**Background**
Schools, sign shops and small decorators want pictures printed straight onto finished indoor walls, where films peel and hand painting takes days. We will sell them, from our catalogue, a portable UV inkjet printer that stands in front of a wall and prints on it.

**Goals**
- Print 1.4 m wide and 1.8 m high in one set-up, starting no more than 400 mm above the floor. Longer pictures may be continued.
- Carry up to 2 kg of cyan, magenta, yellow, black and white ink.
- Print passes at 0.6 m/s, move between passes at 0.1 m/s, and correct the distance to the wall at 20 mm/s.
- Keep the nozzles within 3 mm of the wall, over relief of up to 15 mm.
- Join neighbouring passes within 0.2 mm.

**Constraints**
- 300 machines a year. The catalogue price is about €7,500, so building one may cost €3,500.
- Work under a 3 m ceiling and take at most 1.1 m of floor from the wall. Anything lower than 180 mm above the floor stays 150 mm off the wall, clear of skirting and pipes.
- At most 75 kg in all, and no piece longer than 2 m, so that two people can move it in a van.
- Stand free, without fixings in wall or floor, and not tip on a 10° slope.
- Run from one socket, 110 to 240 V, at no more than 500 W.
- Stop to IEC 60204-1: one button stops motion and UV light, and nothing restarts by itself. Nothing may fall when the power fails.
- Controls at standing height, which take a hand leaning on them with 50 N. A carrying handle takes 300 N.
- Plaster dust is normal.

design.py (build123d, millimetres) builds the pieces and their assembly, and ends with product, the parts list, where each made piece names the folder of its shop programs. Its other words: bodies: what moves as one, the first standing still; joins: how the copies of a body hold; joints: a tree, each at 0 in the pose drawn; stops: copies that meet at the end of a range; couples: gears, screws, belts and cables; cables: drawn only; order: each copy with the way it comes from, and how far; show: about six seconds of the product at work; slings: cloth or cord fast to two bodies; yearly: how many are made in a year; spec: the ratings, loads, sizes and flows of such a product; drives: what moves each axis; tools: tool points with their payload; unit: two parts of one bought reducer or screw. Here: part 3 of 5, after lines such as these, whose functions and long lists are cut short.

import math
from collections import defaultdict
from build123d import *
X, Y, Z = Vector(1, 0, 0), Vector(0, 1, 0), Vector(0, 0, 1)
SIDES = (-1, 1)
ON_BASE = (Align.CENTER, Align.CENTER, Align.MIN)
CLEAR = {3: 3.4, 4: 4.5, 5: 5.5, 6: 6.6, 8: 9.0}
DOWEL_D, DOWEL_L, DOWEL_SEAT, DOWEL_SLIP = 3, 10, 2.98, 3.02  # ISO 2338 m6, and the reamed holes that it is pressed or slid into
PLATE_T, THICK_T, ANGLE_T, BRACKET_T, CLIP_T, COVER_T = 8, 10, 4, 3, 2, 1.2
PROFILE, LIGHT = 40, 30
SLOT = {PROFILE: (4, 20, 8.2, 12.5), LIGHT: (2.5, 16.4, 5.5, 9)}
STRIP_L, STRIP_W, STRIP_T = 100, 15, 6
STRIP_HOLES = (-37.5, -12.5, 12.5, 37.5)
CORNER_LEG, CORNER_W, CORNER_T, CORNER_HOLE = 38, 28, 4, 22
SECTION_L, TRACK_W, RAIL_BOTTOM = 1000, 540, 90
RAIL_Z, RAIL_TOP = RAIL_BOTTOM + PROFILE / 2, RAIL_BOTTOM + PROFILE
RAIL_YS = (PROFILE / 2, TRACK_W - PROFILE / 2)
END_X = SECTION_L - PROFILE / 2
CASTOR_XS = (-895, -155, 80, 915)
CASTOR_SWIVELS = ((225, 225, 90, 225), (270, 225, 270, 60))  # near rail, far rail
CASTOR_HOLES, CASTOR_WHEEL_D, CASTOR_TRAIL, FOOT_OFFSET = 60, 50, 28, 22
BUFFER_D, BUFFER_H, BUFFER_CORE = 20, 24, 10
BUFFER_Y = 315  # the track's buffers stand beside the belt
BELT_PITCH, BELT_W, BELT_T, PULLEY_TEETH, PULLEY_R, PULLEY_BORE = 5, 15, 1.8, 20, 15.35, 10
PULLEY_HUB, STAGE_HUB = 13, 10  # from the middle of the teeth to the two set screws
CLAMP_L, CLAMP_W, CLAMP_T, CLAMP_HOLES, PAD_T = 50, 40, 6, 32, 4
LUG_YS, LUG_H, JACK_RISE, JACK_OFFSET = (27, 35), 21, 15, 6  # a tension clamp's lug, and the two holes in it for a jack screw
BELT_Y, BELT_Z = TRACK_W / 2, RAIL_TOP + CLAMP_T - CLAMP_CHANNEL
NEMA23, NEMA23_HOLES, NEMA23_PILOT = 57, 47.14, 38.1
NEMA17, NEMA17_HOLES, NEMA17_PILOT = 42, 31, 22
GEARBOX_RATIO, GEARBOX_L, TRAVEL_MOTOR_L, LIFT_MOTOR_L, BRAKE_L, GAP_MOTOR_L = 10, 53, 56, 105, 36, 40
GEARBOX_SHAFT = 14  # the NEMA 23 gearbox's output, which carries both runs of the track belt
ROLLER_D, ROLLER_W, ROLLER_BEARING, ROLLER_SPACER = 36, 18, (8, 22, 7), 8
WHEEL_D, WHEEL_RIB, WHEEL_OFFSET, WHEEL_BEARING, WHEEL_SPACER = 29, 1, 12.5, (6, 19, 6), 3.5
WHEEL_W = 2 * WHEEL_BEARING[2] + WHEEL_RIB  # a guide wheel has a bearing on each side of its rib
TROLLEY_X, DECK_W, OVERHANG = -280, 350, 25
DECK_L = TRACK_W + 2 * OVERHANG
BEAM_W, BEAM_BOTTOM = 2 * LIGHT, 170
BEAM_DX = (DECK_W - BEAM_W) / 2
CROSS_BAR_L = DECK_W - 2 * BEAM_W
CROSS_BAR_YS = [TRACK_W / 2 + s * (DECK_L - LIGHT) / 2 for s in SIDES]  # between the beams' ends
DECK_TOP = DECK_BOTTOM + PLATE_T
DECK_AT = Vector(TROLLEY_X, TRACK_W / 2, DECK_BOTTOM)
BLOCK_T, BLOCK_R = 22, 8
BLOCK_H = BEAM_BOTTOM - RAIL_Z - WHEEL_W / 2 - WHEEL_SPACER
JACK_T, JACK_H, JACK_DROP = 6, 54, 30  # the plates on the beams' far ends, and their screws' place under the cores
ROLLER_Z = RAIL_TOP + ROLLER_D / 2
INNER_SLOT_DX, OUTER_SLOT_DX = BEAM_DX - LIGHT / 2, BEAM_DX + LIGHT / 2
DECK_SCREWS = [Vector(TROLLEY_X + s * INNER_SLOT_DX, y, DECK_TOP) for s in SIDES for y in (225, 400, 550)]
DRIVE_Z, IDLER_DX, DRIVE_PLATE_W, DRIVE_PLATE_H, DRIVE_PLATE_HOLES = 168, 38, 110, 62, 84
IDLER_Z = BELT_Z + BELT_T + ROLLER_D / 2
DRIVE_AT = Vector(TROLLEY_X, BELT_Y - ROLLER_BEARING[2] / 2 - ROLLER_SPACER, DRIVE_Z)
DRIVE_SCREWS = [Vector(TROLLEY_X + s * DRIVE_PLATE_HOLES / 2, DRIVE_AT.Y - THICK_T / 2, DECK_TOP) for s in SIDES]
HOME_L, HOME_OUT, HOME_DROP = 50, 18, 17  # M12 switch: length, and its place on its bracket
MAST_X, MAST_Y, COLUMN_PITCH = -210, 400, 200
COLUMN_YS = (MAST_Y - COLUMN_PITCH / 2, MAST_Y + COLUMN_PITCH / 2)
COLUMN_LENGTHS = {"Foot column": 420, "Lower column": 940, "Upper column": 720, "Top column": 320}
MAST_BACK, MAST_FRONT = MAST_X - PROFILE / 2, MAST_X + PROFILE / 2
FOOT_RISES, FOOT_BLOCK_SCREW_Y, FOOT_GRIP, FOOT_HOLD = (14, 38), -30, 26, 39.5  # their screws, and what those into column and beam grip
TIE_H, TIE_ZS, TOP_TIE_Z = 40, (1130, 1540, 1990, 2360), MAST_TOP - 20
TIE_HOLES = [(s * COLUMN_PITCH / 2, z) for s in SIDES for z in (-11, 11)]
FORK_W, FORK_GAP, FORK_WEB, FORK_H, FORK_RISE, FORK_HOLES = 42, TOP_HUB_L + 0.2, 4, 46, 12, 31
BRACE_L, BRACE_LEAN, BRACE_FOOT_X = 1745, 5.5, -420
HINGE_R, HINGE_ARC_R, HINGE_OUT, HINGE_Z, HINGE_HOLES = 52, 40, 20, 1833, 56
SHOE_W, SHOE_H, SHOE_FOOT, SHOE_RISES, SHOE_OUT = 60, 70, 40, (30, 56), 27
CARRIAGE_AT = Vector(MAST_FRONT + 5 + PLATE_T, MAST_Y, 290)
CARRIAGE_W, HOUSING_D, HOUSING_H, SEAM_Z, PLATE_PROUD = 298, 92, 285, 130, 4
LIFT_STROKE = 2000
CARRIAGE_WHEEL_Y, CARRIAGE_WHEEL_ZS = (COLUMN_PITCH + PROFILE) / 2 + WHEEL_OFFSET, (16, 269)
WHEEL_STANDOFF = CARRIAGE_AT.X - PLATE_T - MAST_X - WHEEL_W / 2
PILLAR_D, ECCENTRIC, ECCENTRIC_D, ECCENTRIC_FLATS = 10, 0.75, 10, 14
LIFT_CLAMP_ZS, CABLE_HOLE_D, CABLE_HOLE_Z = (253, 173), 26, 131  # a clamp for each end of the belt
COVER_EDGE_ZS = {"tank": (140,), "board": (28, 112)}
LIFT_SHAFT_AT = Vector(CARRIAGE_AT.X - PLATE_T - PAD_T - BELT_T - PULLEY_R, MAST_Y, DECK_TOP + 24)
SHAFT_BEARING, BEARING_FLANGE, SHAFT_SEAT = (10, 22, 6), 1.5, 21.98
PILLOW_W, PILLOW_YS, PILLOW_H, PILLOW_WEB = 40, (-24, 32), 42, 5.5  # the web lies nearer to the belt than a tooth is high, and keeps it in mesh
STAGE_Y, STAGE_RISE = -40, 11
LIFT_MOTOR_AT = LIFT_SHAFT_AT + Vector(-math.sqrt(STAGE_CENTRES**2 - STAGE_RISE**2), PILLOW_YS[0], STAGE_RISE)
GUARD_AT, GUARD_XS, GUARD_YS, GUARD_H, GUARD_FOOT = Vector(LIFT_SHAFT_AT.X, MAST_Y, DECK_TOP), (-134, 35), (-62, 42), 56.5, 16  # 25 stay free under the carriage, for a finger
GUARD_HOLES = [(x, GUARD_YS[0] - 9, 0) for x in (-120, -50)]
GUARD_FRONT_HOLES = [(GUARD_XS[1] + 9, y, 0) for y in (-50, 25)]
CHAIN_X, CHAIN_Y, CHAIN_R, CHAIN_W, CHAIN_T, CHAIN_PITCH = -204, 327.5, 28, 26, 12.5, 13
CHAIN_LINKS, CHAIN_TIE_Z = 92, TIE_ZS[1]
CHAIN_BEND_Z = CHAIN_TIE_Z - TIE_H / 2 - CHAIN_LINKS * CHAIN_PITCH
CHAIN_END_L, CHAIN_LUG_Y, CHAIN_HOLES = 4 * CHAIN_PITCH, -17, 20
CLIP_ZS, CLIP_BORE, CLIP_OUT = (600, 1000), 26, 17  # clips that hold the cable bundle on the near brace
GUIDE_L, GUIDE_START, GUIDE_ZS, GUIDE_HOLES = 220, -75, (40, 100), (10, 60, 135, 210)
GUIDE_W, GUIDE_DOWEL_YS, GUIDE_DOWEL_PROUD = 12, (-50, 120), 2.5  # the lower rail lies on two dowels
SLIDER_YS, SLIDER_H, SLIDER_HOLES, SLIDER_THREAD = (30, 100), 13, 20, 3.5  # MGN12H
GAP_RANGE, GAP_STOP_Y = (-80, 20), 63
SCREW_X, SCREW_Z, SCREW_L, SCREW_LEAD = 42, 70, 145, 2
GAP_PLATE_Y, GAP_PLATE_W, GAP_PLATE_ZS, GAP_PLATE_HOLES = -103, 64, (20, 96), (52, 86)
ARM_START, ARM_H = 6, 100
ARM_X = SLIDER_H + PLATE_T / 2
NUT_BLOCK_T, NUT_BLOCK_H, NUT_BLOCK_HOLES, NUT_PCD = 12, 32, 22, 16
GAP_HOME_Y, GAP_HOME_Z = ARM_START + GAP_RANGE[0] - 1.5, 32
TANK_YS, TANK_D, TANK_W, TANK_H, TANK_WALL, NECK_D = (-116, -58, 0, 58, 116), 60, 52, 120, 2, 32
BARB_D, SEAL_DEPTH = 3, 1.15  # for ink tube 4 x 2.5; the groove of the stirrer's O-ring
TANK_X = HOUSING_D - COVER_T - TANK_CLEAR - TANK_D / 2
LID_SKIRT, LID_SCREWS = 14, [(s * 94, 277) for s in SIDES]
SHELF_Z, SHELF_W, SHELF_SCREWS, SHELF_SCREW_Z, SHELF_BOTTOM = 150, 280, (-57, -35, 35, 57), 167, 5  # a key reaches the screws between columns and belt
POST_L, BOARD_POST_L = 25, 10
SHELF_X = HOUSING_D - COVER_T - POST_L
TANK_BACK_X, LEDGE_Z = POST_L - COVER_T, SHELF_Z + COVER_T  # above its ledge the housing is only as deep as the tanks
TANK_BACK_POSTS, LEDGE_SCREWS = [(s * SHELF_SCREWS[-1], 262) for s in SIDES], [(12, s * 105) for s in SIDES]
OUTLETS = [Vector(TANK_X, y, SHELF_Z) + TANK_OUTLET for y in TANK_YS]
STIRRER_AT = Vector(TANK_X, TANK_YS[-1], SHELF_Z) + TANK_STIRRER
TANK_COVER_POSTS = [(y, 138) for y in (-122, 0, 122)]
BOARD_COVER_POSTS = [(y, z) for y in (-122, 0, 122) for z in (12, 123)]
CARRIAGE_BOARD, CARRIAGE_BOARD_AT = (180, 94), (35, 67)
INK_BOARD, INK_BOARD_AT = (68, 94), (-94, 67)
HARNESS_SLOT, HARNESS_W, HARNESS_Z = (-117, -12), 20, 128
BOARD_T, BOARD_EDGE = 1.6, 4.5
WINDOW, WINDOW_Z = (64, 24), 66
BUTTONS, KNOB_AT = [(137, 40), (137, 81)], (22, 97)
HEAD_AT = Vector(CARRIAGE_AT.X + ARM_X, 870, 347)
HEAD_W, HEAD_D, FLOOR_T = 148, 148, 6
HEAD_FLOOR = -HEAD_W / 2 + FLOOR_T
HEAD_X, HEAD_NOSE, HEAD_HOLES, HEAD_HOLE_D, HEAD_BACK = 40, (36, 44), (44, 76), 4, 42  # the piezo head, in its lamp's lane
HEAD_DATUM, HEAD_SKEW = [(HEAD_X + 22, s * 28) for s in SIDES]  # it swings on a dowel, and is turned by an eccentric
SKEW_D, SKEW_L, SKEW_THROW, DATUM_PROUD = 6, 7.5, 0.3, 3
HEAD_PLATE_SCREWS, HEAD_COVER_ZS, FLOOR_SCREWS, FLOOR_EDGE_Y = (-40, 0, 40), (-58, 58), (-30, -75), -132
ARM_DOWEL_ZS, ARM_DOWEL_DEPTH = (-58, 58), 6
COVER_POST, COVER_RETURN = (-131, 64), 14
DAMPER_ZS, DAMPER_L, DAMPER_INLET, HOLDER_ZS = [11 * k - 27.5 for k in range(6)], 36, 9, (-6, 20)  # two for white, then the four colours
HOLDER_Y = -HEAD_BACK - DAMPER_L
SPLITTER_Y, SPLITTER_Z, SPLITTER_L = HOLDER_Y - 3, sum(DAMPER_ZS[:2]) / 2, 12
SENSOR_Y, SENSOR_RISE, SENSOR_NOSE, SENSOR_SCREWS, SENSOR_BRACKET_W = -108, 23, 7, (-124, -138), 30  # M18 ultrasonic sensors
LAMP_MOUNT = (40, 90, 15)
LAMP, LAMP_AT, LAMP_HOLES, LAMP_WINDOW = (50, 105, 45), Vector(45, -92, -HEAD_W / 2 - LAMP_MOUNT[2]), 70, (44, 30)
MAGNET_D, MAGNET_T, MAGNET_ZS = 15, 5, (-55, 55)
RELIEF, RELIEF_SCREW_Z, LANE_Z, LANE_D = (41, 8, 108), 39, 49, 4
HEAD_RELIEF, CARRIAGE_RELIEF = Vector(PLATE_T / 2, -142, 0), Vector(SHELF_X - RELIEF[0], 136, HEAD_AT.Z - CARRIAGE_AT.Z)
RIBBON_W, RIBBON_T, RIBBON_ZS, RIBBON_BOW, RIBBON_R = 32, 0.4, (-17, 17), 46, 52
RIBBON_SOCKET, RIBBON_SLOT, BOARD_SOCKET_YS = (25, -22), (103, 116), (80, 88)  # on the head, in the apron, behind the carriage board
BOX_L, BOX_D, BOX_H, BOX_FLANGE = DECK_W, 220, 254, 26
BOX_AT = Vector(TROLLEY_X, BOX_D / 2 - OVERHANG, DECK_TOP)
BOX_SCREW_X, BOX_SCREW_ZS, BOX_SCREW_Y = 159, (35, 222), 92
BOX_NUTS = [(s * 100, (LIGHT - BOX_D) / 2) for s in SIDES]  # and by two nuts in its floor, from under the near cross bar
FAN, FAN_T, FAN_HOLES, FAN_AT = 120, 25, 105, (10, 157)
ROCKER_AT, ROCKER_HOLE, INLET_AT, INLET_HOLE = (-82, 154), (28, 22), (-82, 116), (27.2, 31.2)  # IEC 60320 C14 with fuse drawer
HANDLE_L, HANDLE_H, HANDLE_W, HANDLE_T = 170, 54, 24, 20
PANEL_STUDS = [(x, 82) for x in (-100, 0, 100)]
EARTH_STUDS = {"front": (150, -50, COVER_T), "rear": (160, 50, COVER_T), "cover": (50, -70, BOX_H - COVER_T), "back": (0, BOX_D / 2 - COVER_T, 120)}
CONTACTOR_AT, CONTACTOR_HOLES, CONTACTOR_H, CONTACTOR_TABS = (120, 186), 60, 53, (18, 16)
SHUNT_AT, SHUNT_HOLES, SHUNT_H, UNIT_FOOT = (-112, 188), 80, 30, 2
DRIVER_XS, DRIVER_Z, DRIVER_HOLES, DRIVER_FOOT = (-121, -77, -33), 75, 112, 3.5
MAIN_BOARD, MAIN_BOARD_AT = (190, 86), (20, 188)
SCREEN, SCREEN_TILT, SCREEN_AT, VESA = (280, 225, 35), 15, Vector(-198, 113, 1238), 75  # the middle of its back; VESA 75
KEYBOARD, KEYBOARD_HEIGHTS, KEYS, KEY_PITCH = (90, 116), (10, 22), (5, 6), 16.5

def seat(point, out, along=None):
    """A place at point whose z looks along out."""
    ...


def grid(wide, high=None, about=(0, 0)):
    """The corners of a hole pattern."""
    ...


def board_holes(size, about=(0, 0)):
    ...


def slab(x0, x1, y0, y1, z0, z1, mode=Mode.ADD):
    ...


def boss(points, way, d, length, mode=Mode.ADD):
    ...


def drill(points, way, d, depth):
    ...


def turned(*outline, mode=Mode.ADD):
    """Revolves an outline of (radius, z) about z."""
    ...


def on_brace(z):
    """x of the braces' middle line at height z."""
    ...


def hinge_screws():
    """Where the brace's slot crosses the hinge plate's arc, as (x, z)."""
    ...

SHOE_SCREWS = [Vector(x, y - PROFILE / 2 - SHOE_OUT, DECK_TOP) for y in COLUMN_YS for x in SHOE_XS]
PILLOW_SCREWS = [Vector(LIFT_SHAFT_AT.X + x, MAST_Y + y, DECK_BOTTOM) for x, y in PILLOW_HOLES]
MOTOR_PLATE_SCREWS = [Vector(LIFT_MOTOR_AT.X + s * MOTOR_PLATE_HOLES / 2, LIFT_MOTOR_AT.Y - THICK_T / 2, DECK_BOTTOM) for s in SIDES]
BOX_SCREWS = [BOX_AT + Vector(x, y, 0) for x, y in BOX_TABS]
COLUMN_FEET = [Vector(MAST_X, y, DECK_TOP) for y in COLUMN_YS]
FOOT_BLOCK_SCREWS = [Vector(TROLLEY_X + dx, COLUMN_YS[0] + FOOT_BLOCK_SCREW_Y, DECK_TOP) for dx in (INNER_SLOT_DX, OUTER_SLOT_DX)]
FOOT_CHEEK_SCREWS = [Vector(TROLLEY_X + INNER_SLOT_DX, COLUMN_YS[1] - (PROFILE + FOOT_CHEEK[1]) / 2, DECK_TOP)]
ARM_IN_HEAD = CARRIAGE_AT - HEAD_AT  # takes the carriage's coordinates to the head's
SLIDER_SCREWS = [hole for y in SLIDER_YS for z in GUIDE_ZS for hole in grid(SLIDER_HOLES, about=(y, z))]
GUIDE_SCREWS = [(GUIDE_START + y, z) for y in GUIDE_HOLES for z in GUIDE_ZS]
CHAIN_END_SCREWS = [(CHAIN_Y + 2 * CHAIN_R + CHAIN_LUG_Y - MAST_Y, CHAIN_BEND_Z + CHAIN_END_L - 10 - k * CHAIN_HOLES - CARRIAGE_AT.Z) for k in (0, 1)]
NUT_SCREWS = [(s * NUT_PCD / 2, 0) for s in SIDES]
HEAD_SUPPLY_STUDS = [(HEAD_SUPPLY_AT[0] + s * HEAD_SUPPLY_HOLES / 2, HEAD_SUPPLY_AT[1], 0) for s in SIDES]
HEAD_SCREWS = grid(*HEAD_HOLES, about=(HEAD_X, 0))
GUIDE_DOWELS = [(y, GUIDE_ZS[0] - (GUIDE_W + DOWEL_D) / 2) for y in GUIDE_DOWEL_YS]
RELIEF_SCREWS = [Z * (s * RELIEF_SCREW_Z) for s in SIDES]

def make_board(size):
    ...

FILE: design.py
# Electrics: panel parts face +z, with the panel's face at z = 0


def make_carriage_board():
    """The flat cables' sockets are on its underside."""
    (x0, x1), mid = (y - CARRIAGE_BOARD_AT[0] for y in BOARD_SOCKET_YS), CARRIAGE_RELIEF.Z - CARRIAGE_BOARD_AT[1]
    with BuildPart() as board:
        add(make_board(CARRIAGE_BOARD))
        for x in (30, 62):
            slab(x - 13, x + 13, -32, 32, BOARD_T, BOARD_T + 3)
            with Locations((x, 0, BOARD_T)), GridLocations(4.9, 0, 6, 1):
                Box(1.5, 64, 11, align=ON_BASE)
        slab(-22, -2, -38, -18, BOARD_T, 4)
        slab(-88, -66, 12, 34, BOARD_T, 11)
        slab(80, 87, -34, 34, BOARD_T, 5)
        slab(-76, -70, -33, -15, BOARD_T, 8)
        slab(x0 - 3, x1, mid - 34.5, mid + 34.5, -4, 0)
        for z in RIBBON_ZS:
            slab(x0, x1, mid + z - RIBBON_W / 2, mid + z + RIBBON_W / 2, -2 - RIBBON_T / 2 + 0.02, -2 + RIBBON_T / 2 - 0.02, Mode.SUBTRACT)
    return board.part


def make_fault_display():
    with BuildPart() as display:
        Box(WINDOW[0] + 2, WINDOW[1] + 2, 10, align=ON_BASE)
    return display.part


def make_main_board():
    with BuildPart() as board:
        add(make_board(MAIN_BOARD))
        for x0, x1, y0, y1, high in ((-14, 14, -10, 18, 3), (24, 36, -8, 14, 1.5), (42, 54, -8, 14, 1.5), (-95, -78, 10, 23, 11), (-95, -55, -22, -7, 10), (-42, 52, -41, -31, 11), (68, 81, 8, 27, 8)):
            slab(x0, x1, y0, y1, BOARD_T, BOARD_T + high)
        boss([(x, 32, BOARD_T) for x in (-50, -38, -26)], Z, 8, 10)
    return board.part


def make_supply(size, holes):
    l, w = size[0] / 2, size[1] / 2
    with BuildPart() as supply:
        slab(-l, l, -w, w, 0, 30)
        slab(-l, 16 - l, 2 - w, w - 2, 18, 30, Mode.SUBTRACT)
        boss([(8 - l, y, 18) for y in range(-30, 31, 10)], Z, 6, 2)
        with Locations((10, 0, 30)), GridLocations(10, w, int(l / 7), 2):
            Box(4, w - 14, 2, mode=Mode.SUBTRACT)
        drill([(x, y, 0) for x, y in grid(*holes)], Z, 4, 5)
    return supply.part


def make_flanged_unit(width, length, high, holes):
    """A case on a foot with two holes along y."""
    with BuildPart() as unit:
        slab(-8, 8, -holes / 2 - 4.5, holes / 2 + 4.5, 0, UNIT_FOOT)
        slab(-width / 2, width / 2, -length / 2, length / 2, 0, high)
        drill([(0, s * holes / 2, 0) for s in SIDES], Z, CLEAR[4], UNIT_FOOT)
    return unit.part


def make_contactor():
    with BuildPart() as contactor:
        add(make_flanged_unit(33.5, 50.5, CONTACTOR_H - 9, CONTACTOR_HOLES))
        with Locations((0, 0, CONTACTOR_H - 9)), GridLocations(*CONTACTOR_TABS, 2, 3):
            Box(0.8, 6.3, 9, align=ON_BASE)
    return contactor.part


def make_shunt_regulator():
    with BuildPart() as shunt:
        add(make_flanged_unit(48, 68, SHUNT_H, SHUNT_HOLES))
        with Locations((0, 8, SHUNT_H)), GridLocations(7, 0, 6, 1):
            Box(4, 52, 24, mode=Mode.SUBTRACT)
    return shunt.part


def make_driver():
    with BuildPart() as driver:
        slab(-17, 17, -59, 59, 0, DRIVER_FOOT)
        slab(-17, 17, -50, 50, DRIVER_FOOT, 66)
        slab(2, 14, -48, 48, 66, 75.5)
        with Locations(*[(-17, 0, z) for z in range(10, 62, 8)]):
            Box(14, 100, 5, mode=Mode.SUBTRACT)
        drill([(0, s * DRIVER_HOLES / 2, 0) for s in SIDES], Z, CLEAR[4], DRIVER_FOOT)
    return driver.part


def make_fan():
    with BuildPart() as fan:
        with BuildSketch():
            RectangleRounded(FAN, FAN, 7)
            Circle(FAN / 2 - 2, mode=Mode.SUBTRACT)
            with Locations(*grid(FAN_HOLES)):
                Circle(CLEAR[4] / 2, mode=Mode.SUBTRACT)
        extrude(amount=FAN_T)
        with BuildSketch(Plane.XY.offset(FAN_T)):
            Circle(20)
            Rectangle(FAN - 2, 4)
            Rectangle(4, FAN - 2)
        extrude(amount=-3)
    return fan.part


def make_fan_impeller():
    with BuildPart() as impeller:
        boss([(0, 0, 3)], Z, 40, FAN_T - 6)
        with PolarLocations(36, 7), Locations(Pos(Z=12) * Rot(X=32)):
            Box(37, 26, 1.2)
    return impeller.part


def make_fan_guard():
    wire, reach = 1.8, FAN_HOLES / math.sqrt(2)
    with BuildPart() as guard:
        with BuildSketch():
            for turn in (45, 135):
                Rectangle(2 * reach, wire, rotation=turn)
            Circle(13, mode=Mode.SUBTRACT)
            with Locations(*grid(FAN_HOLES)):
                Circle(4.5)
                Circle(CLEAR[4] / 2, mode=Mode.SUBTRACT)
        extrude(amount=wire)
        with Locations((0, 0, 1.2 * wire)):
            for r in range(15, 58, 7):
                Torus(r, wire / 2)
    return guard.part


def snap_in_body(hole, depth):
    """A body that fills a panel's cut-out, with a bezel in front and a barb on each side behind."""
    w, h = hole[0] / 2 - 0.1, hole[1] / 2 - 0.1
    slab(-w - 2, w + 2, -h - 2, h + 2, 0, 2)
    slab(-w, w, -h, h, -depth, 0)
    with BuildSketch(Plane.XZ) as barbs:
        Polygon((-w - 0.6, -COVER_T - 0.05), (-w, -7), (w, -7), (w + 0.6, -COVER_T - 0.05), align=None)
    extrude(barbs.sketch, 4, both=True)


def make_rocker_switch():
    with BuildPart() as switch:
        snap_in_body(ROCKER_HOLE, 18)
        with Locations(*[(x, y, -22) for x, y in grid(11, 10)]):
            Box(0.8, 6.3, 8)
    return switch.part


def make_rocker():
    with BuildPart() as rocker:
        with BuildSketch(Plane.XZ):
            Polygon((-11, 2), (11, 2), (11, 7), (0, 3.6), (-11, 3), align=None)
        extrude(amount=8.5, both=True)
    return rocker.part


def make_mains_inlet():
    with BuildPart() as inlet:
        snap_in_body(INLET_HOLE, 20)
        with BuildSketch(Plane.XY.offset(2)):
            Polygon((-12.2, -2.5), (12.2, -2.5), (12.2, 8.5), (7, 13.8), (-7, 13.8), (-12.2, 8.5), align=None)
        extrude(amount=-17, mode=Mode.SUBTRACT)
        slab(-12, 12, -14, -5, 2, 2.6)  # fuse drawer
        with Locations((-7, 3.5, -15), (7, 3.5, -15), (0, 7.5, -15)):
            Box(2, 4, 13, align=ON_BASE)
        with Locations(*[(x, 0, -24) for x in (-7, 0, 7)]):
            Box(0.8, 6.3, 8)
    return inlet.part


def make_button(thread, high, depth):
    r = thread / 2
    with BuildPart() as button:
        turned((0, -depth), (r, -depth), (r, 0), (r + 1.2, 0), (r + 1.2, 1.5), (r - 1.5, 2), (r - 1.5, high), (0, high))
    return button.part


def make_socket():
    with BuildPart() as socket:
        turned((0, -12), (5, -12), (5, -8), (8, -8), (8, 0), (9.5, 0), (9.5, 2), (8, 2), (8, 8), (0, 8))
    return socket.part

def make_handle():
    l, w = HANDLE_L / 2, HANDLE_T / 2
    with BuildPart() as handle:
        with BuildSketch(Plane.XZ) as outline:
            Polygon((-l - w - 3, 0), (w - l, 0), (w - l + 4, HANDLE_H - 15), (l - w - 4, HANDLE_H - 15), (l - w, 0), (l + w + 3, 0), (l + w - 3, HANDLE_H), (3 - l - w, HANDLE_H), align=None)
            rows = outline.vertices().group_by(Axis.Y)
            fillet(rows[-1], 26)
            fillet(rows[1], 13)
        extrude(amount=HANDLE_W / 2, both=True)
        fillet([e for f in handle.faces().filter_by(Axis.Y) for e in f.edges() if e.center().Z > 0.1], 4)
        drill([(s * l, 0, 0) for s in SIDES], Z, 6, 14)
    return handle.part


def make_screen():
    """Its back is y = 0."""
    w, h, d = SCREEN
    with BuildPart() as screen:
        with BuildSketch(Plane.XZ.offset(d)):
            RectangleRounded(w, h, 5)
        extrude(amount=-10)
        with BuildSketch(Plane.XZ):
            RectangleRounded(w - 30, h - 30, 8)
        extrude(amount=d - 10)
        slab(25 - w / 2, w / 2 - 25, -d, 2 - d, 25 - h / 2, h / 2 - 25, Mode.SUBTRACT)
        drill([(x, 0, z) for x, z in grid(VESA)], -Y, 4, 8)
    return screen.part


def make_screen_glass():
    w, h, d = SCREEN
    with BuildPart() as glass:
        slab(26 - w / 2, w / 2 - 26, 0.8 - d, 2 - d, 26 - h / 2, h / 2 - 26)
    return glass.part


def make_mouse():
    with BuildPart() as mouse:
        for z, l, w, x in ((0, 48, 27, 0), (8, 50, 29, 0), (18, 43, 25, -3), (26, 28, 17, -7), (30, 9, 6, -9)):
            with BuildSketch(Plane.XY.offset(z)):
                with Locations((x, 0)):
                    Ellipse(l, w)
        loft()
    return mouse.part


def make_keyboard():
    """A wedge that rises toward +y."""
    (w, l), (front, back) = KEYBOARD, KEYBOARD_HEIGHTS
    top = Plane((0, 0, (front + back) / 2), x_dir=X, z_dir=(0, front - back, l))
    with BuildPart() as keyboard:
        with BuildSketch():
            RectangleRounded(w, l, 5)
        extrude(amount=back + 1)
        split(bisect_by=top, keep=Keep.BOTTOM)
        fillet(keyboard.faces().sort_by(Axis.Z)[-1].edges(), 1.5)
        with BuildSketch(top):
            with GridLocations(KEY_PITCH, KEY_PITCH, *KEYS):
                Rectangle(KEY_PITCH - 2, KEY_PITCH - 2)
        extrude(amount=3, taper=20)
    return keyboard.part


# Where each copy goes, in the order of assembly

places, joins, groups, wheels = defaultdict(list), [], [], []
bodies = defaultdict(list, frame=[])


def numbers(vector):
    return [round(v, 4) for v in vector]


def facing(place):
    return Plane(place).z_dir


class Group:
    """A sub-assembly: its steps, the body that it moves with, and the origin from which it is laid out."""

    def __init__(self, name, body, at=Location()):
        self.name, self.body, self.at, self.steps = name, body, Pos(at) if isinstance(at, Vector) else at, []

    def copy(self, piece, place, body=None):
        places[piece].append(self.at * place)
        name = f"{piece}-{len(places[piece])}"
        bodies[body or self.body].append(name)
        return name

    def step(self, names, way, travel, *before, **how):
        """The last move comes from way; before: the moves that lead up to it, from the inside outward."""
        turned_way = lambda v: facing(self.at * seat((0, 0, 0), v))
        moves = {"path": [numbers(turned_way(v) * v.length) for v in (way * travel, *before)]} if before else {"from": numbers(turned_way(way)), "travel": travel}
        self.steps.append({"put": names, **moves, **how})

    def put(self, piece, spots, way, travel=40, body=None, before=()):
        names = [self.copy(piece, place, body) for place in spots]
        self.step(names, way, travel, *before)
        return names

    def unit(self, parts, way, travel=40):
        """The parts of one bought unit, each as (piece, place) or (piece, place, body)."""
        names = [self.copy(*part) for part in parts]
        self.step(names, way, travel)
        return names

    def thread(self, piece, place):
        name = self.copy(piece, place)
        self.steps.append({"put": [name], "in_place": "threaded"})
        return name

    def add(self, group, way, travel=40):
        groups.append({"group": group.name, "steps": group.steps})
        self.step(["@" + group.name], way, travel)

    def screw(self, piece, points, out, grip=0, body=None, before=()):
        """Screws or nuts that bear grip above the points."""
        length = int(piece.rpartition("x")[2]) if "screw" in piece else 10
        return self.put(piece, [seat(Vector(p) + out * grip, out) for p in points], out, length + 2, body, before)

    def slot_nuts(self, points, out, slot, size=PROFILE):
        """Hammer nuts under points on a profile's face: they drop in and take a quarter turn."""
        for point in points:
            place = seat(Vector(point) - out * SLOT[size][0], out, out.cross(slot))
            turn = {"at": numbers((self.at * place).position), "axis": numbers(facing(self.at * place)), "angle": 90}
            self.step([self.copy("Slot nut", place)], out, 10, turn=turn)

    def press(self, piece, points, out, into, way=None, before=()):
        names = self.put(piece, [seat(p, out) for p in points], way or out, 30, before=before)
        joins.extend([name, into, "press"] for name in names)
        return names

    def corner(self, point, a, b, slots=None, sizes=(PROFILE, PROFILE), holes=(CORNER_HOLE, CORNER_HOLE), aside=Z, way=None):
        """A corner bracket whose legs run from point along a and b; slots: how the slot under each leg runs."""
        legs = [(point + along * hole, out) for along, out, hole in zip((a, b), (b, a), holes)]
        for (at, out), slot, size in zip(legs, slots or (a, b), sizes):
            if slot is not None:
                self.slot_nuts([at], out, slot, size)
        self.put("Corner bracket", [seat(point, b, a)], way or (a + b).normalized())
        for at, out in legs:
            self.screw("Thread lock screw M6x12", [at], out, CORNER_T, before=[out * 26, aside * 60])

    def strips(self, faces, along):
        """Joint strips that slide into the slots under (point, out), half way."""
        self.put("Joint strip", [seat(p - out * (SLOT[PROFILE][0] + STRIP_T), out, along) for p, out in faces], along, STRIP_L)

    def lock_strips(self, faces, along):
        for point, out in faces:
            self.screw("Set screw M6x10", [point + along * x for x in STRIP_HOLES], out, 10 - SLOT[PROFILE][3])

    def wheel(self, piece, centre, out, runs_on=None):
        """A roller on its bearing or a guide wheel on its pair, as a body of its own; out is the side of the axle's head."""
        name = f"{piece.lower()} {len(places[piece]) + 1}"
        group = Group(name, self.body, self.at * seat(centre, out))
        tyre = group.put(piece, [Pos()], Z, body=name)[0]

        def bearing(size, z, way, *hows):
            outer = group.unit([(f"Outer ring {size}", Pos(Z=z), name), (f"Inner ring {size}", Pos(Z=z))], way, 20)[0]
            joins.extend([outer, tyre, how] for how in hows)

        if piece == "Roller":
            bearing(608, -ROLLER_BEARING[2] / 2, Z, "press", "snap")
        else:
            bearing(626, -WHEEL_W / 2, -Z, "press")
            group.put("Wheel shim", [Pos(Z=-WHEEL_RIB / 2)], Z, 20)
            bearing(626, WHEEL_RIB / 2, Z, "press")
        wheels.append((name, self.body, group.at, tyre, runs_on))
        return group

    def buffer(self, piece, point, out, slot):
        """A stop that can be slid along its slot."""
        self.slot_nuts([point], out, slot)
        self.unit([(piece, seat(point, out)), (piece + " core", seat(point, out))], out)
        self.screw("Thread lock cap screw M6x35", [point], out, BUFFER_H)

    def earth(self, where, out, along, on, before=()):
        """A stud that is welded on before the coat, with its washer, lug and nut; the lug points against along."""
        at = Vector(EARTH_STUDS[where])
        joins.append([self.put("Earth stud", [seat(at, out)], out, 14, before=before)[0], on, "weld"])
        for k, piece in enumerate(("Earth lock washer", "Earth lug", "Lock nut M4"), 1):
            self.put(piece, [seat(at + out * (0.8 * k), out, along)], out, 14, before=before)

    def home_switch(self, point, out, looks, slot, size, reach):
        """An inductive switch on its bracket; its face lies reach from the bracket's screw."""
        place = seat(point, -looks, out.cross(-looks))
        self.slot_nuts([point], out, slot, size)
        self.put("Switch bracket", [place], out)
        self.screw("Thread lock screw M6x10", [point], out, CLIP_T)
        self.put("Home switch", [place * Pos(0, HOME_OUT, -reach)], -looks, 60)
        for side, depth in ((1, HOME_DROP - CLIP_T), (-1, HOME_DROP)):
            self.put("Thin nut M12", [seat(point + out * HOME_OUT + looks * depth, looks * -side, slot)], looks * -side, 45)


machine = Group("machine", "frame")

# Track: two ladders on castors, spliced in the rails' outer and top slots
splices = [(Vector(0, y, RAIL_Z) + out * (PROFILE / 2), out) for y, s in zip(RAIL_YS, SIDES) for out in (Y * s, Z)]
for side, start in zip(SIDES, (-SECTION_L, 0)):
    ladder = machine if side < 0 else Group("right ladder", "frame")
    ladder.put("Track rail", [seat((start, y, RAIL_Z), X, Y) for y in RAIL_YS], Z)
    ends = [(start + PROFILE / 2, 1), (start + SECTION_L - PROFILE / 2, -1)]
    ladder.put("Cross member", [seat((x, PROFILE, RAIL_Z), Y, X) for x, _ in ends], Z, 50)
    for x, inward in ends:
        for y, across in ((PROFILE, Y), (TRACK_W - PROFILE, -Y)):
            ladder.corner(Vector(x + inward * PROFILE / 2, y, RAIL_Z), X * inward, across)
    for y, swivels in zip(RAIL_YS, CASTOR_SWIVELS):
        for x, swivel in zip(CASTOR_XS, swivels):
            if x * side > 0:
                holes = [Vector(x + s * CASTOR_HOLES / 2, y, RAIL_BOTTOM) for s in SIDES]
                fork = Pos(x, y, RAIL_BOTTOM) * Rot(Z=swivel)
                ladder.slot_nuts(holes, -Z, X)
                ladder.unit([("Castor plate", Pos(x, y, RAIL_BOTTOM)), ("Castor fork", fork), ("Levelling foot", fork * Pos(-FOOT_OFFSET, 0, -RAIL_BOTTOM)),
                             ("Castor wheel", fork * seat((CASTOR_TRAIL, 0, CASTOR_WHEEL_D / 2 - RAIL_BOTTOM), Y))], -Z, 20)
                ladder.screw("Thread lock screw M6x12", holes, -Z, 3)
    if side < 0:
        machine.strips(splices, X)
machine.add(ladder, X, STRIP_L)
machine.lock_strips(splices, X)

# Trolley: its blocks slide in the beams' slots. The near ones are tightened first; the far ones are jacked in until their wheels grip, and tightened then
trolley = Group("trolley", "trolley")
trolley.put("Trolley beam", [seat((TROLLEY_X + s * BEAM_DX, -OVERHANG, BEAM_BOTTOM + LIGHT / 2), Y, X) for s in SIDES], Z)
trolley.put("Trolley cross bar", [seat((TROLLEY_X - CROSS_BAR_L / 2, y, BEAM_BOTTOM + LIGHT / 2), X, Y) for y in CROSS_BAR_YS], Z)
for y, inward in zip(CROSS_BAR_YS, (Y, -Y)):
    for side in SIDES:
        trolley.corner(Vector(TROLLEY_X + side * CROSS_BAR_L / 2, y, BEAM_BOTTOM + LIGHT / 2) + inward * (LIGHT / 2), X * -side, inward, sizes=(LIGHT, LIGHT))
trolley.slot_nuts([p - Z * PLATE_T for p in DECK_SCREWS + BOX_SCREWS + SHOE_SCREWS + FOOT_BLOCK_SCREWS + FOOT_CHEEK_SCREWS], Z, Y, LIGHT)
trolley.put("Deck", [Pos(DECK_AT)], Z)
trolley.screw("Thread lock screw M6x16", DECK_SCREWS, Z)
for side in SIDES:
    for y, inward, rail in ((-WHEEL_OFFSET, Y, "Track rail-1"), (TRACK_W + WHEEL_OFFSET, -Y, "Track rail-2")):
        foot = Vector(TROLLEY_X + side * BEAM_DX, y, BEAM_BOTTOM - BLOCK_H)
        face = Vector(foot.X, y, ROLLER_Z) + inward * (BLOCK_T / 2)
        axles = [foot + X * (s * LIGHT / 2) for s in SIDES]
        trolley.slot_nuts([p + Z * BLOCK_H for p in axles], -Z, Y, LIGHT)
        trolley.put("Roller block", [seat(foot, Z, inward.cross(Z))], -Z)
        trolley.put("Wheel spacer", [seat(p, -Z) for p in axles], -Z)
        for p in axles:
            trolley.add(trolley.wheel("Guide wheel", Vector(p.X, y, RAIL_Z), -Z, rail), -Z)
        trolley.screw("Thread lock cap screw M6x75", axles, -Z, WHEEL_SPACER + WHEEL_W)
        trolley.put("Roller spacer", [seat(face, inward)], inward)
        trolley.add(trolley.wheel("Roller", face + inward * (ROLLER_SPACER + ROLLER_BEARING[2] / 2), inward, rail), inward)
        trolley.screw("Thread lock cap screw M8x25", [face], inward, ROLLER_SPACER + ROLLER_BEARING[2], before=[inward * 10, Z * -60])
    cores = Vector(foot.X, DECK_L - OVERHANG, BEAM_BOTTOM + LIGHT / 2)
    trolley.put("Jack plate", [seat(cores, Y, -X)], Y)
    trolley.screw("Thread lock screw M8x20", [cores + X * (s * LIGHT / 2) for s in SIDES], Y, JACK_T)
    trolley.screw("Thread lock set screw M6x10", [(foot.X, foot.Y + BLOCK_T / 2, cores.Z - JACK_DROP)], Y, 10)
strikers = []  # they hang under the beams, and meet the track's buffers square on
for side in SIDES:
    hole = Vector(TROLLEY_X + side * INNER_SLOT_DX, BUFFER_Y, BEAM_BOTTOM)
    trolley.slot_nuts([hole], -Z, Y, LIGHT)
    strikers += trolley.put("Corner bracket", [seat(hole + X * (side * CORNER_HOLE), -Z, X * -side)], -Z)
    trolley.screw("Thread lock screw M6x12", [hole], -Z, CORNER_T)
TRAVEL_HOME_REACH = BEAM_BOTTOM + LIGHT / 2 - (RAIL_TOP + CLAMP_T + PAD_T + 2)  # it passes 2 over the left belt pad
trolley.home_switch(Vector(TROLLEY_X - DECK_W / 2, BELT_Y, BEAM_BOTTOM + LIGHT / 2), -X, -Z, Y, LIGHT, TRAVEL_HOME_REACH)

# Travel drive
gearbox = seat(DRIVE_AT - Y * THICK_T, Y, Z)
TRAVEL_PULLEY_AT = Vector(TROLLEY_X, BELT_Y, DRIVE_Z)
gear_motor = Group("travel gear motor", "trolley")
gear_motor.unit([("Travel gearbox", gearbox), ("Travel motor", gearbox * Pos(Z=-GEARBOX_L)), ("Travel rotor", gearbox * Pos(Z=-GEARBOX_L), "travel rotor"), ("Travel output", gearbox, "travel pulley")], Z)
gear_motor.put("Gearbox pulley", [seat(TRAVEL_PULLEY_AT, -Y, Z)], Y, body="travel pulley")
for out, flat in ((Z, 0.5), (-X, 0)):
    gear_motor.screw("Thread lock set screw M4x8", [TRAVEL_PULLEY_AT - Y * PULLEY_HUB], out, GEARBOX_SHAFT / 2 + 8 - flat, "travel pulley")
travel_drive = Group("travel drive", "trolley")
travel_drive.put("Travel plate", [Pos(DRIVE_AT)], Y)
travel_drive.add(gear_motor, -Y)
travel_drive.screw("Thread lock cap screw M5x12", [DRIVE_AT + Vector(x, 0, z) for x, z in grid(NEMA23_HOLES)], Y, -5.5)
for side in SIDES:
    face = Vector(TROLLEY_X + side * IDLER_DX, DRIVE_AT.Y, IDLER_Z)
    travel_drive.put("Roller spacer", [seat(face, Y)], Y)
    travel_drive.add(travel_drive.wheel("Roller", Vector(face.X, BELT_Y, IDLER_Z), Y, "Track belt-1"), Y)
    travel_drive.screw("Thread lock cap screw M8x25", [face], Y, ROLLER_SPACER + ROLLER_BEARING[2])
trolley.add(travel_drive, -Z, 70)
trolley.screw("Thread lock screw M6x20", DRIVE_SCREWS, Z)

# Lift drive
shaft = Group("lift shaft", "trolley", LIFT_SHAFT_AT)
shaft.put("Bearing block", [Pos()], Z)
for y, out in zip(PILLOW_YS, (-Y, Y)):
    ring = seat(Y * y - out * (SHAFT_BEARING[2] - BEARING_FLANGE), out)
    joins.append([shaft.unit([("Outer ring F6900", ring), ("Inner ring F6900", ring, "lift pulley")], out, 15)[0], "Bearing block-1", "press"])
shaft.put("Drive pulley", [seat((0, 0, 0), Y, Z)], Z, 50, "lift pulley")
shaft.put("Lift shaft", [seat((0, 0, 0), Y, Z)], Y, 90, "lift pulley")
shaft.put("Large pulley", [seat(Y * STAGE_Y, Y, Z)], -Y, 30, "lift pulley")
for out in (Z, X):
    shaft.screw("Thread lock set screw M4x8", [Y * PULLEY_HUB, Y * (STAGE_Y + STAGE_HUB)], out, PULLEY_BORE / 2 + 7.5, "lift pulley")
trolley.add(shaft, Z)
trolley.screw("Thread lock screw M6x20", PILLOW_SCREWS, -Z)
face = seat((0, 0, 0), -Y, Z)
motor = Group("lift motor", "trolley", LIFT_MOTOR_AT)
motor.unit([("Lift motor", face), ("Lift rotor", face, "lift rotor"), ("Lift brake", face * Pos(Z=-LIFT_MOTOR_L)), ("Lift encoder", face * Pos(Z=-LIFT_MOTOR_L - BRAKE_L))], Y)
motor.put("Motor pulley", [seat(Y * (STAGE_Y - PILLOW_YS[0]), Y, Z)], -Y, 25, "lift rotor")
for out, flat in ((Z, 0.5), (X, 0)):
    motor.screw("Thread lock set screw M4x8", [Y * (STAGE_Y + STAGE_HUB - PILLOW_YS[0])], out, 12 - flat, "lift rotor")
motor.put("Lift motor plate", [Pos()], -Y)
for s in SIDES:
    motor.screw("Thread lock cap screw M5x14", [(x, 0, z) for x, z in grid(NEMA23_HOLES) if x * s > 0], Y, 5, before=[X * (s * 30)])
trolley.add(motor, Z)
trolley.screw("Thread lock screw M6x16", MOTOR_PLATE_SCREWS, -Z)
trolley.thread("Stage belt", seat(Vector(LIFT_MOTOR_AT.X, MAST_Y + STAGE_Y, LIFT_MOTOR_AT.Z), Y, X * (LIFT_SHAFT_AT - LIFT_MOTOR_AT).X - Z * STAGE_RISE))
trolley.put("Drive guard", [Pos(GUARD_AT)], Z, 80)
trolley.screw("Thread lock screw M4x8", [GUARD_AT + p for p in GUARD_HOLES], Z, COVER_T)

# The columns' feet, with the lower stop and the lift's home switch
for piece, at, out in zip(("Foot block", "Foot cheek"), COLUMN_FEET, (X, -Y)):
    column, holes = Group(f"column with {piece.lower()}", "trolley", at), [out * (PROFILE / 2) + Z * z for z in FOOT_RISES]
    column.put("Foot column", [Pos()], Z)
    column.slot_nuts(holes, out, Z)
    column.put(piece, [Pos()], out)
    column.screw("Thread lock cap screw M6x35", holes, out, FOOT_GRIP, before=[out * 60])
    trolley.add(column, Z, 80)
trolley.screw("Thread lock cap screw M8x30", COLUMN_FEET, -Z, PLATE_T)
trolley.screw("Thread lock cap screw M6x55", FOOT_BLOCK_SCREWS + FOOT_CHEEK_SCREWS, Z, FOOT_HOLD)
trolley.buffer("Lower stop", Vector(MAST_FRONT, COLUMN_YS[1], CARRIAGE_AT.Z - PLATE_PROUD - BUFFER_D / 2), X, Z)
LIFT_HOME_AT = Vector(MAST_X, COLUMN_YS[1] - PROFILE / 2, CARRIAGE_AT.Z + 6)
trolley.home_switch(LIFT_HOME_AT, -Y, X, Z, PROFILE, 23.5)
machine.add(trolley, -X, 950)

# The track belt, jacked to 300 N at its left end, and the end buffers
retainers = [Vector(s * END_X, BELT_Y, RAIL_TOP) for s in SIDES]
retainer_holes = [p + Y * (s * CLAMP_HOLES / 2) for p in retainers for s in SIDES]
machine.slot_nuts(retainer_holes, Z, Y)
for piece, p in zip(("Tension clamp", "Belt clamp"), retainers):
    machine.put(piece, [seat(p + Z * CLAMP_T, -Z, -Y)], Z)
machine.thread("Track belt", Pos(0, BELT_Y, BELT_Z))
machine.body = "trolley"
machine.thread("Track belt loop", Pos(TRAVEL_PULLEY_AT))
machine.body = "frame"
machine.put("Belt pad", [seat(p + Z * CLAMP_T, Z, Y) for p in retainers], Z)
machine.screw("Thread lock screw M6x20", retainer_holes, Z, PAD_T + CLAMP_T)
machine.screw("Thread lock cap screw M6x25", [(-SECTION_L, BELT_Y - JACK_OFFSET, RAIL_TOP + CLAMP_T - JACK_RISE)], -X, 25)
for side in SIDES:
    machine.buffer("Buffer", Vector(side * END_X, BUFFER_Y, RAIL_TOP), Z, Y)
machine.body = "trolley"

# Head
head = Group("head", "head", HEAD_AT)
head.put("Head arm", [Pos()], X)
nut_face = ARM_IN_HEAD + Vector(SCREW_X, ARM_START, SCREW_Z)
head.put("Nut block", [Pos(nut_face)], X)
head.screw("Thread lock cap screw M4x16", [(0, nut_face.Y + NUT_BLOCK_T / 2, nut_face.Z + s * NUT_BLOCK_HOLES / 2) for s in SIDES], -X, PLATE_T / 2)
head.put("Lead nut", [seat(nut_face, Y, X)], -Y)
head.screw("Thread lock cap screw M3x10", [nut_face + X * x for x, _ in NUT_SCREWS], -Y, 3.5)
head.press("Dowel", [(0, -PLATE_T - ARM_DOWEL_DEPTH, z) for z in ARM_DOWEL_ZS], Y, "Head arm-1")
plate = Group("head plate", "head", HEAD_AT)
plate.put("Head plate", [Pos()], Y)
joins += [[magnet, "Head plate-1", "glue"] for magnet in plate.put("Magnet", [seat((HEAD_X, 0, z), -Y) for z in MAGNET_ZS], Y, 10)]
plate.press("Dowel", [(HEAD_DATUM[0], DOWEL_L - DATUM_PROUD - PLATE_T, HEAD_DATUM[1])], -Y, "Head plate-1")
plate.put("Skew eccentric", [seat((HEAD_SKEW[0], -PLATE_T, HEAD_SKEW[1]), -Y, Z)], -Y, 15)
plate.screw("Thread lock set screw M3x8", [(HEAD_SKEW[0], -PLATE_T / 2, HEAD_SKEW[1])], X, SKEW_D / 2 - 0.015 + 8)
head.add(plate, Y)
head.screw("Thread lock cap screw M4x12", [(0, 0, z) for z in HEAD_PLATE_SCREWS], Y, -4.5)
head.put("Print head", [Pos(X=HEAD_X)], -Y)
head.screw("Thread lock cap screw M3x10", [(x, 0, z) for x, z in HEAD_SCREWS], -Y, PLATE_T + 4)
joins.append([head.put("Head heater", [Pos(X=HEAD_X)], -Y)[0], "Print head-1", "glue"])
dampers = head.put("Damper", [Pos(HEAD_X, -HEAD_BACK, z) for z in DAMPER_ZS], -Y, 15)
joins += [[damper, "Print head-1", "press"] for damper in dampers]  # a rubber ring in the damper grips the stem
splitter = head.put("Ink splitter", [Pos(HEAD_X + DAMPER_INLET, SPLITTER_Y, SPLITTER_Z)], -Y, 10)[0]
joins += [[splitter, damper, "press"] for damper in dampers[:2]]
head.put("Damper holder", [Pos(PLATE_T / 2, HOLDER_Y)], -Y, 10)
head.screw("Thread lock screw M3x6", [(0, HOLDER_Y - 18, z) for z in HOLDER_ZS], X, PLATE_T / 2 + COVER_T)
head.put("Strain relief", [Pos(HEAD_RELIEF)], X)
head.put("Tapping screw long", [seat(HEAD_RELIEF - X * PLATE_T + p, -X) for p in RELIEF_SCREWS], -X, 18)
head.screw("Cover post", [(PLATE_T / 2, *COVER_POST)], X)
floor = Group("lamp", "head", HEAD_AT)
floor.put("Head floor", [Pos()], Z)
floor.put("Lamp mount", [Pos(LAMP_AT)], -Z)
floor.unit([("UV lamp", Pos(LAMP_AT)), ("Lamp window", Pos(LAMP_AT)), ("Lamp knob", seat(LAMP_AT + Vector(0, -LAMP[1] / 2, -LAMP[2] / 2), -Y))], -Z)
floor.screw("Thread lock cap screw M4x30", [LAMP_AT + Y * (s * LAMP_HOLES / 2) for s in SIDES], Z, LAMP_MOUNT[2] + FLOOR_T)
head.add(floor, -Z)
head.screw("Thread lock cap screw M4x16", [(0, y, 0) for y in FLOOR_SCREWS], -Z, HEAD_W / 2)
SENSOR_ZS = (HEAD_W / 2 + SENSOR_RISE, -HEAD_W / 2 - SENSOR_RISE)
for side, up, z, screw in zip((Rot(), Rot(Y=180)), (Z, -Z), SENSOR_ZS, ("Thread lock screw M4x12", "Thread lock cap screw M4x16")):
    eye = Vector(0, SENSOR_Y, z)
    head.put("Sensor bracket", [Pos(eye - up * SENSOR_RISE) * side], up)
    head.screw(screw, [(0, y, z) for y in SENSOR_SCREWS], up, BRACKET_T - SENSOR_RISE)
    head.put("Ultrasonic sensor", [seat(eye, Y)], -Y, 30)
    head.put("Thin nut M18", [seat(eye, Y, X)], Y, 25)
    head.put("Thin nut M18", [seat(eye - Y * BRACKET_T, -Y, X)], -Y, 70)
    head.put("Sensor plug", [seat(eye - Y * 60, -Y)], -Y, 10)

# Carriage: plate and wheels, gap slide, shelf, tanks, covers
carriage = Group("carriage", "carriage", CARRIAGE_AT)
carriage.put("Carriage plate", [Pos()], X)
HOLE_Y = CHAIN_Y + 2 * CHAIN_R - MAST_Y
joins.append([carriage.put("Cable bush", [seat((-PLATE_T, HOLE_Y, CABLE_HOLE_Z), X)], -X, 15)[0], "Carriage plate-1", "snap"])
for z in CARRIAGE_WHEEL_ZS:
    near, far = (Vector(-PLATE_T, s * CARRIAGE_WHEEL_Y, z) for s in SIDES)
    carriage.put("Wheel pillar", [seat(near, -X)], -X)
    carriage.put("Eccentric bush", [seat(far - Z * ECCENTRIC, X, Z)], -X)
    carriage.put("Wheel spacer", [seat(far - X * (WHEEL_STANDOFF - WHEEL_SPACER), -X)], -X)
    for point, screw, column in ((near, "Thread lock cap screw M6x40", "Foot column-1"), (far, "Thread lock cap screw M6x55", "Foot column-2")):
        carriage.add(carriage.wheel("Guide wheel", point - X * (WHEEL_STANDOFF + WHEEL_W / 2), -X, column), -X)
        carriage.screw(screw, [point], -X, WHEEL_STANDOFF + WHEEL_W)
    carriage.screw("Heavy washer M6", [far], X, PLATE_T)
    carriage.screw("Lock nut M6", [far], X, PLATE_T + 3)
CHAIN_AT = Vector(CHAIN_X, CHAIN_Y + CHAIN_R, CHAIN_BEND_Z)
carriage.put("Drag chain end", [Pos(CHAIN_AT - CARRIAGE_AT)], -X)
carriage.screw("Thread lock screw M4x12", [(0, y, z) for y, z in CHAIN_END_SCREWS], -X, PLATE_T + 4)
carriage.press("Dowel", [(GUIDE_DOWEL_PROUD - DOWEL_L, y, z) for y, z in GUIDE_DOWELS], X, "Carriage plate-1")
for z in GUIDE_ZS:
    carriage.unit([("Guide rail", seat((0, GUIDE_START, z), X, -Z)), *[("Guide block", seat((0, y, z), X, -Z), "head") for y in SLIDER_YS]], X)
carriage.screw("Thread lock cap screw M3x10", [(0, y, z) for y, z in GUIDE_SCREWS], X, 3.5)
carriage.add(head, X, 30)
carriage.screw("Thread lock cap screw M3x8", [(0, y, z) for y, z in SLIDER_SCREWS], X, SLIDER_H + PLATE_T - 3, "head")
carriage.put("Wheel pillar", [seat((0, GAP_STOP_Y, SCREW_Z), X)], X, 30)
carriage.screw("Thread lock cap screw M6x25", [(0, GAP_STOP_Y, SCREW_Z)], X, WHEEL_STANDOFF)
GAP_MOTOR_AT = Vector(SCREW_X, GAP_PLATE_Y, SCREW_Z)
gap_drive = Group("gap drive", "carriage", CARRIAGE_AT + GAP_MOTOR_AT)
gap_drive.put("Gap motor plate", [Pos()], Y)
gap_drive.unit([("Gap motor", seat((0, 0, 0), Y, X)), *[(part, seat((0, 0, 0), Y, X), "gap screw") for part in ("Gap rotor", "Lead screw")]], -Y, SCREW_L + 5)
gap_drive.screw("Thread lock cap screw M3x10", [(x, 0, z) for x, z in grid(NEMA17_HOLES)], Y, THICK_T - 3.5)
switch = Vector(ARM_X - SCREW_X, 0, GAP_HOME_Z - SCREW_Z)
gap_drive.put("Home switch", [seat(switch + Y * (GAP_HOME_Y - GAP_PLATE_Y), -Y)], Y, 60)
gap_drive.put("Thin nut M12", [seat(switch + Y * THICK_T, Y, X)], Y, 40)
gap_drive.put("Thin nut M12", [seat(switch, -Y, X)], -Y, 15)
carriage.add(gap_drive, -Y, 80)
carriage.screw("Thread lock cap screw M4x12", [(0, GAP_PLATE_Y + THICK_T / 2, z) for z in GAP_PLATE_HOLES], -X, PLATE_T - 4.5)

shelf = Group("shelf", "carriage", CARRIAGE_AT)
shelf.put("Tank shelf", [Pos()], Z)
shelf.thread("Edge strip", seat((SHELF_X, sum(HARNESS_SLOT) / 2, HARNESS_Z), X, Y))  # it is pushed on round the slot's edge
shelf.press("Press nut M4", [(CLIP_T, y, SHELF_SCREW_Z) for y in SHELF_SCREWS], X, "Tank shelf-1")
board_posts = board_holes(CARRIAGE_BOARD, CARRIAGE_BOARD_AT) + board_holes(INK_BOARD, INK_BOARD_AT)
shelf.press("Standoff M3x10", [(SHELF_X, y, z) for y, z in board_posts], X, "Tank shelf-1")
shelf.press("Standoff M3x25", [(SHELF_X, y, z) for y, z in TANK_COVER_POSTS + BOARD_COVER_POSTS], X, "Tank shelf-1")
BOARDS_X = SHELF_X + BOARD_POST_L
joins.append([*shelf.unit([("Carriage board", seat((BOARDS_X, *CARRIAGE_BOARD_AT), X, Y)), ("Fault display", seat((BOARDS_X + BOARD_T, 0, WINDOW_Z), X, Y))], X), "solder"])
shelf.put("Ink board", [seat((BOARDS_X, *INK_BOARD_AT), X, Y)], X)
shelf.screw("Thread lock screw M3x6", [(BOARDS_X, y, z) for y, z in board_posts], X, BOARD_T)
shelf.put("Strain relief", [Pos(CARRIAGE_RELIEF)], -X)
shelf.put("Tapping screw", [seat(CARRIAGE_RELIEF + X * (RELIEF[0] + CLIP_T) + p, X) for p in RELIEF_SCREWS], X, 12)
shelf.press("Press nut M3", [(x, y, SHELF_Z - CLIP_T) for x, y in LEDGE_SCREWS], -Z, "Tank shelf-1", before=[X * -40])
tank_back = Group("tank back", "carriage", CARRIAGE_AT)
tank_back.put("Tank back", [Pos()], Z)
tank_back.press("Standoff M3x25", [(POST_L, y, z) for y, z in TANK_BACK_POSTS], -X, "Tank back-1", X)
shelf.add(tank_back, Z)
shelf.screw("Thread lock screw M3x6", [(x, y, LEDGE_Z) for x, y in LEDGE_SCREWS], Z)
tanks = [Vector(TANK_X, y, SHELF_Z) for y in TANK_YS]
shelf.put("Ink tank", [Pos(p) for p in tanks[:-1]], Z)
shelf.put("White tank", [Pos(tanks[-1])], Z)
shelf.screw("Thin nut M10", OUTLETS, -Z, CLIP_T, before=[Z * -10, X * -70])
stirrer = Group("stirrer", "carriage", CARRIAGE_AT + STIRRER_AT)
stirrer.put("Stirrer", [Pos()], Z)
stirrer.put("Stirrer seal", [Pos(Z=-SEAL_DEPTH / 2)], Z, 55)
shelf.add(stirrer, -Z, 55)
carriage.add(shelf, X, 100)
carriage.screw("Thread lock screw M4x12", [(0, y, SHELF_SCREW_Z) for y in SHELF_SCREWS], -X, PLATE_T)
carriage.screw("Thread lock screw M3x16", [(0, y, z) for y, z in TANK_BACK_POSTS], -X, PLATE_T)
carriage.body, carriage.at = "head", Pos(HEAD_AT)
ribbons = [carriage.thread("Flat cable", Pos(Z=z)) for z in RIBBON_ZS]
joins += [[ribbon, socket, "press"] for ribbon in ribbons for socket in ("Print head-1", "Carriage board-1")]  # plugged in, and gripped by the sockets' contacts
carriage.put("Cable keeper", [seat(HEAD_RELIEF + X * RELIEF[0], X, Z)], X)
carriage.put("Tapping screw", [seat(HEAD_RELIEF + X * (RELIEF[0] + CLIP_T) + p, X) for p in RELIEF_SCREWS], X, 12)
carriage.put("Head cover", [Pos()], Z, 160)
for s in SIDES:
    holes = [(-PLATE_T / 2, z) for z in HEAD_COVER_ZS] + [(FLOOR_EDGE_Y, HEAD_FLOOR - FLOOR_T / 2)] + [COVER_POST] * (s > 0)
    carriage.screw("Thread lock screw M3x6", [(0, y, z) for y, z in holes], X * s, HEAD_W / 2 + COVER_T)
carriage.body, carriage.at = "carriage", Pos(CARRIAGE_AT)
cover = Group("board cover", "carriage", CARRIAGE_AT)
cover.put("Board cover", [Pos()], X)
cover.screw("Jog button", [(HOUSING_D, y, z) for y, z in BUTTONS], X)

cover.screw("Heater knob", [(HOUSING_D, *KNOB_AT)], X)
cover.put("Thin nut M12", [seat((HOUSING_D - COVER_T, y, z), -X, Z) for y, z in BUTTONS + [KNOB_AT]], -X, 15)
carriage.add(cover, X, 110)
cover = Group("tank cover", "carriage", CARRIAGE_AT)
cover.put("Tank cover", [Pos()], X)
cover.press("Press nut M3", [(HOUSING_D - COVER_T, y, z) for y, z in LID_SCREWS], -X, "Tank cover-1")
carriage.add(cover, X, 110)
carriage.put("Tank lid", [Pos()], Z)
carriage.screw("Thread lock screw M3x6", [(HOUSING_D, y, z) for y, z in LID_SCREWS], X, COVER_T)
carriage.screw("Thread lock screw M3x6", [(HOUSING_D, y, z) for y, z in TANK_COVER_POSTS + BOARD_COVER_POSTS], X)
for s, zs in zip(SIDES, (COVER_EDGE_ZS["tank"] + COVER_EDGE_ZS["board"], COVER_EDGE_ZS["tank"])):
    carriage.screw("Thread lock screw M3x6", [(-PLATE_T / 2, 0, z) for z in zs], Y * s, CARRIAGE_W / 2 + COVER_T)
carriage.put("Tank cap", [Pos(p + Z * (TANK_H + 17)) for p in tanks], Z, 20)
machine.add(carriage, Z, 400)

# Mast: sections, ties, top pulley, belt, braces. Each tie is tightened with the carriage run up to it, which sets the columns' gauge
joint_z = DECK_TOP
for below, above in zip(COLUMN_LENGTHS, list(COLUMN_LENGTHS)[1:]):
    joint_z += COLUMN_LENGTHS[below]
    faces = [(Vector(MAST_X, y, joint_z) + out * (PROFILE / 2), out) for y, inward in zip(COLUMN_YS, (Y, -Y)) for out in (X, inward)]
    machine.strips(faces, Z)
    machine.put(above, [Pos(MAST_X, y, joint_z) for y in COLUMN_YS], Z, STRIP_L)
    machine.lock_strips(faces, Z)
tie_holes = [Vector(MAST_BACK, MAST_Y + y, height + z) for height in (*TIE_ZS, TOP_TIE_Z) for y, z in TIE_HOLES]
machine.slot_nuts(tie_holes, -X, Z)
machine.put("Mast tie", [Pos(MAST_BACK, MAST_Y, z) for z in TIE_ZS], -X)
mast_head = Group("mast head", "trolley", Vector(MAST_BACK, MAST_Y, TOP_TIE_Z))
top_axle = Vector(LIFT_SHAFT_AT.X - MAST_BACK, 0, FORK_RISE)
mast_head.put("Top tie", [Pos()], -X)
mast_head.put("Pulley fork", [Pos()], X)
mast_head.screw("Thread lock screw M6x20", [Y * (s * FORK_HOLES / 2) for s in SIDES], -X, PLATE_T)
mast_head.unit([("Top pulley", seat(top_axle, Y), "top pulley"), ("Top pulley hub", seat(top_axle, Y))], X)
mast_head.screw("Thread lock cap screw M8x40", [top_axle], -Y, FORK_W / 2)
machine.add(mast_head, -X, 60)
machine.screw("Thread lock screw M6x16", tie_holes, -X, PLATE_T)
machine.buffer("Buffer", Vector(MAST_FRONT, COLUMN_YS[1], CARRIAGE_AT.Z + HOUSING_H + PLATE_PROUD + LIFT_STROKE + BUFFER_D / 2), X, Z)
clamps = [CARRIAGE_AT + Vector(-PLATE_T, 0, z) for z in LIFT_CLAMP_ZS]  # the carriage hangs on the upper one; the jack screw draws the lower one up, to 200 N in the belt
machine.put("Belt pad", [seat(at, -X, Y * -s) for at, s in zip(clamps, SIDES)], -X, 60, "carriage")
machine.thread("Lift belt", seat(LIFT_SHAFT_AT, Y, Z))
lift_clamps = machine.put("Tension clamp", [seat(at - X * PAD_T, -X, Y * -s) for at, s in zip(clamps, SIDES)], -X, 6, "carriage", [Y * 40, X * -60])
machine.screw("Thread lock screw M6x20", [at + Y * (s * CLAMP_HOLES / 2) for at in clamps for s in SIDES], -X, PAD_T + CLAMP_T, "carriage")
machine.screw("Thread lock cap screw M6x35", [clamps[0] - Vector(PAD_T + JACK_RISE, JACK_OFFSET, LUG_YS[0])], Z, body="carriage")
machine.put("Guard front", [Pos(GUARD_AT)], Z, 6, before=[X * 100])
machine.screw("Thread lock screw M4x8", [GUARD_AT + p for p in GUARD_FRONT_HOLES], Z, COVER_T)
machine.thread("Drag chain", Pos(CHAIN_AT))
machine.screw("Thread lock screw M4x12", [(MAST_BACK, CHAIN_Y, CHAIN_TIE_Z + s * CHAIN_HOLES / 2) for s in SIDES], X, 4)

lean = Vector(math.sin(math.radians(BRACE_LEAN)), 0, math.cos(math.radians(BRACE_LEAN)))
for y, side, shoe_screws in zip(COLUMN_YS, SIDES, (SHOE_SCREWS[:2], SHOE_SCREWS[2:])):
    near, outer = y - PROFILE / 2, y + side * PROFILE / 2
    on_column = [Vector(MAST_BACK, y, HINGE_Z + s * HINGE_HOLES / 2) for s in SIDES]
    on_sides = [([Vector(x, outer, z) for x, z in hinge_screws()], Y * side), ([Vector(on_brace(DECK_TOP + z), near, DECK_TOP + z) for z in SHOE_RISES], -Y)]
    machine.slot_nuts(on_column, -X, Z)
    machine.put("Hinge plate", [Pos(MAST_BACK, outer, HINGE_Z) * Rot(X=90 + 90 * side)], -X)
    machine.screw("Thread lock screw M6x12", on_column, -X, ANGLE_T)
    machine.put("Brace shoe", [Pos(BRACE_FOOT_X, near, DECK_TOP)], Z)
    machine.screw("Thread lock screw M6x20", shoe_screws, Z, ANGLE_T)
    brace = Group(f"brace at {y:.0f}", "trolley")
    brace.put("Brace", [Pos(BRACE_FOOT_X, y, DECK_TOP) * Rot(Y=BRACE_LEAN)], Z)
    for points, out in on_sides:
        brace.slot_nuts(points, out, lean)
    machine.add(brace, -X, 80)
    for points, out in on_sides:
        machine.screw("Thread lock screw M6x12", points, out, ANGLE_T)
BRACE_FRONT = Y.cross(lean)
for z in CLIP_ZS:
    place = seat(Vector(on_brace(z), COLUMN_YS[0], z) + BRACE_FRONT * (PROFILE / 2), BRACE_FRONT, lean)
    clip = machine.copy("Cable clip", place)
    machine.step([clip], BRACE_FRONT, 10, turn={"at": numbers(place.position), "axis": numbers(BRACE_FRONT), "angle": 90})
    joins.append([clip, "Brace-1", "clamp"])

# Control box
box = Group("control box", "trolley", BOX_AT)
box.put("Box chassis", [Pos()], Z)
for where in ("front", "rear"):
    box.earth(where, Z, X, "Box chassis-1", [X * -30, Z * 260])
inner, end = BOX_D / 2 - 2 * COVER_T, BOX_L / 2
face_screws = [(s * BOX_SCREW_X, z) for s in SIDES for z in BOX_SCREW_ZS]
top_screws = grid(2 * BOX_SCREW_X, 2 * BOX_SCREW_Y)
for end_side in SIDES:
    inward = [X * (-40 * end_side), Z * 260]
    for s in SIDES:
        box.press("Press nut M3", [(x, s * inner, z) for x, z in face_screws if x * end_side > 0], Y * -s, "Box chassis-1", before=inward)
    box.press("Press nut M3", [(x, y, BOX_H - 2 * COVER_T) for x, y in top_screws if x * end_side > 0], -Z, "Box chassis-1", before=inward)
box.press("Stud M4x12", [(x, y, 0) for x, y in PANEL_STUDS] + HEAD_SUPPLY_STUDS, Z, "Box chassis-1", -Z)
box.press("Press nut M6", [(x, y, COVER_T) for x, y in BOX_NUTS], Z, "Box chassis-1")
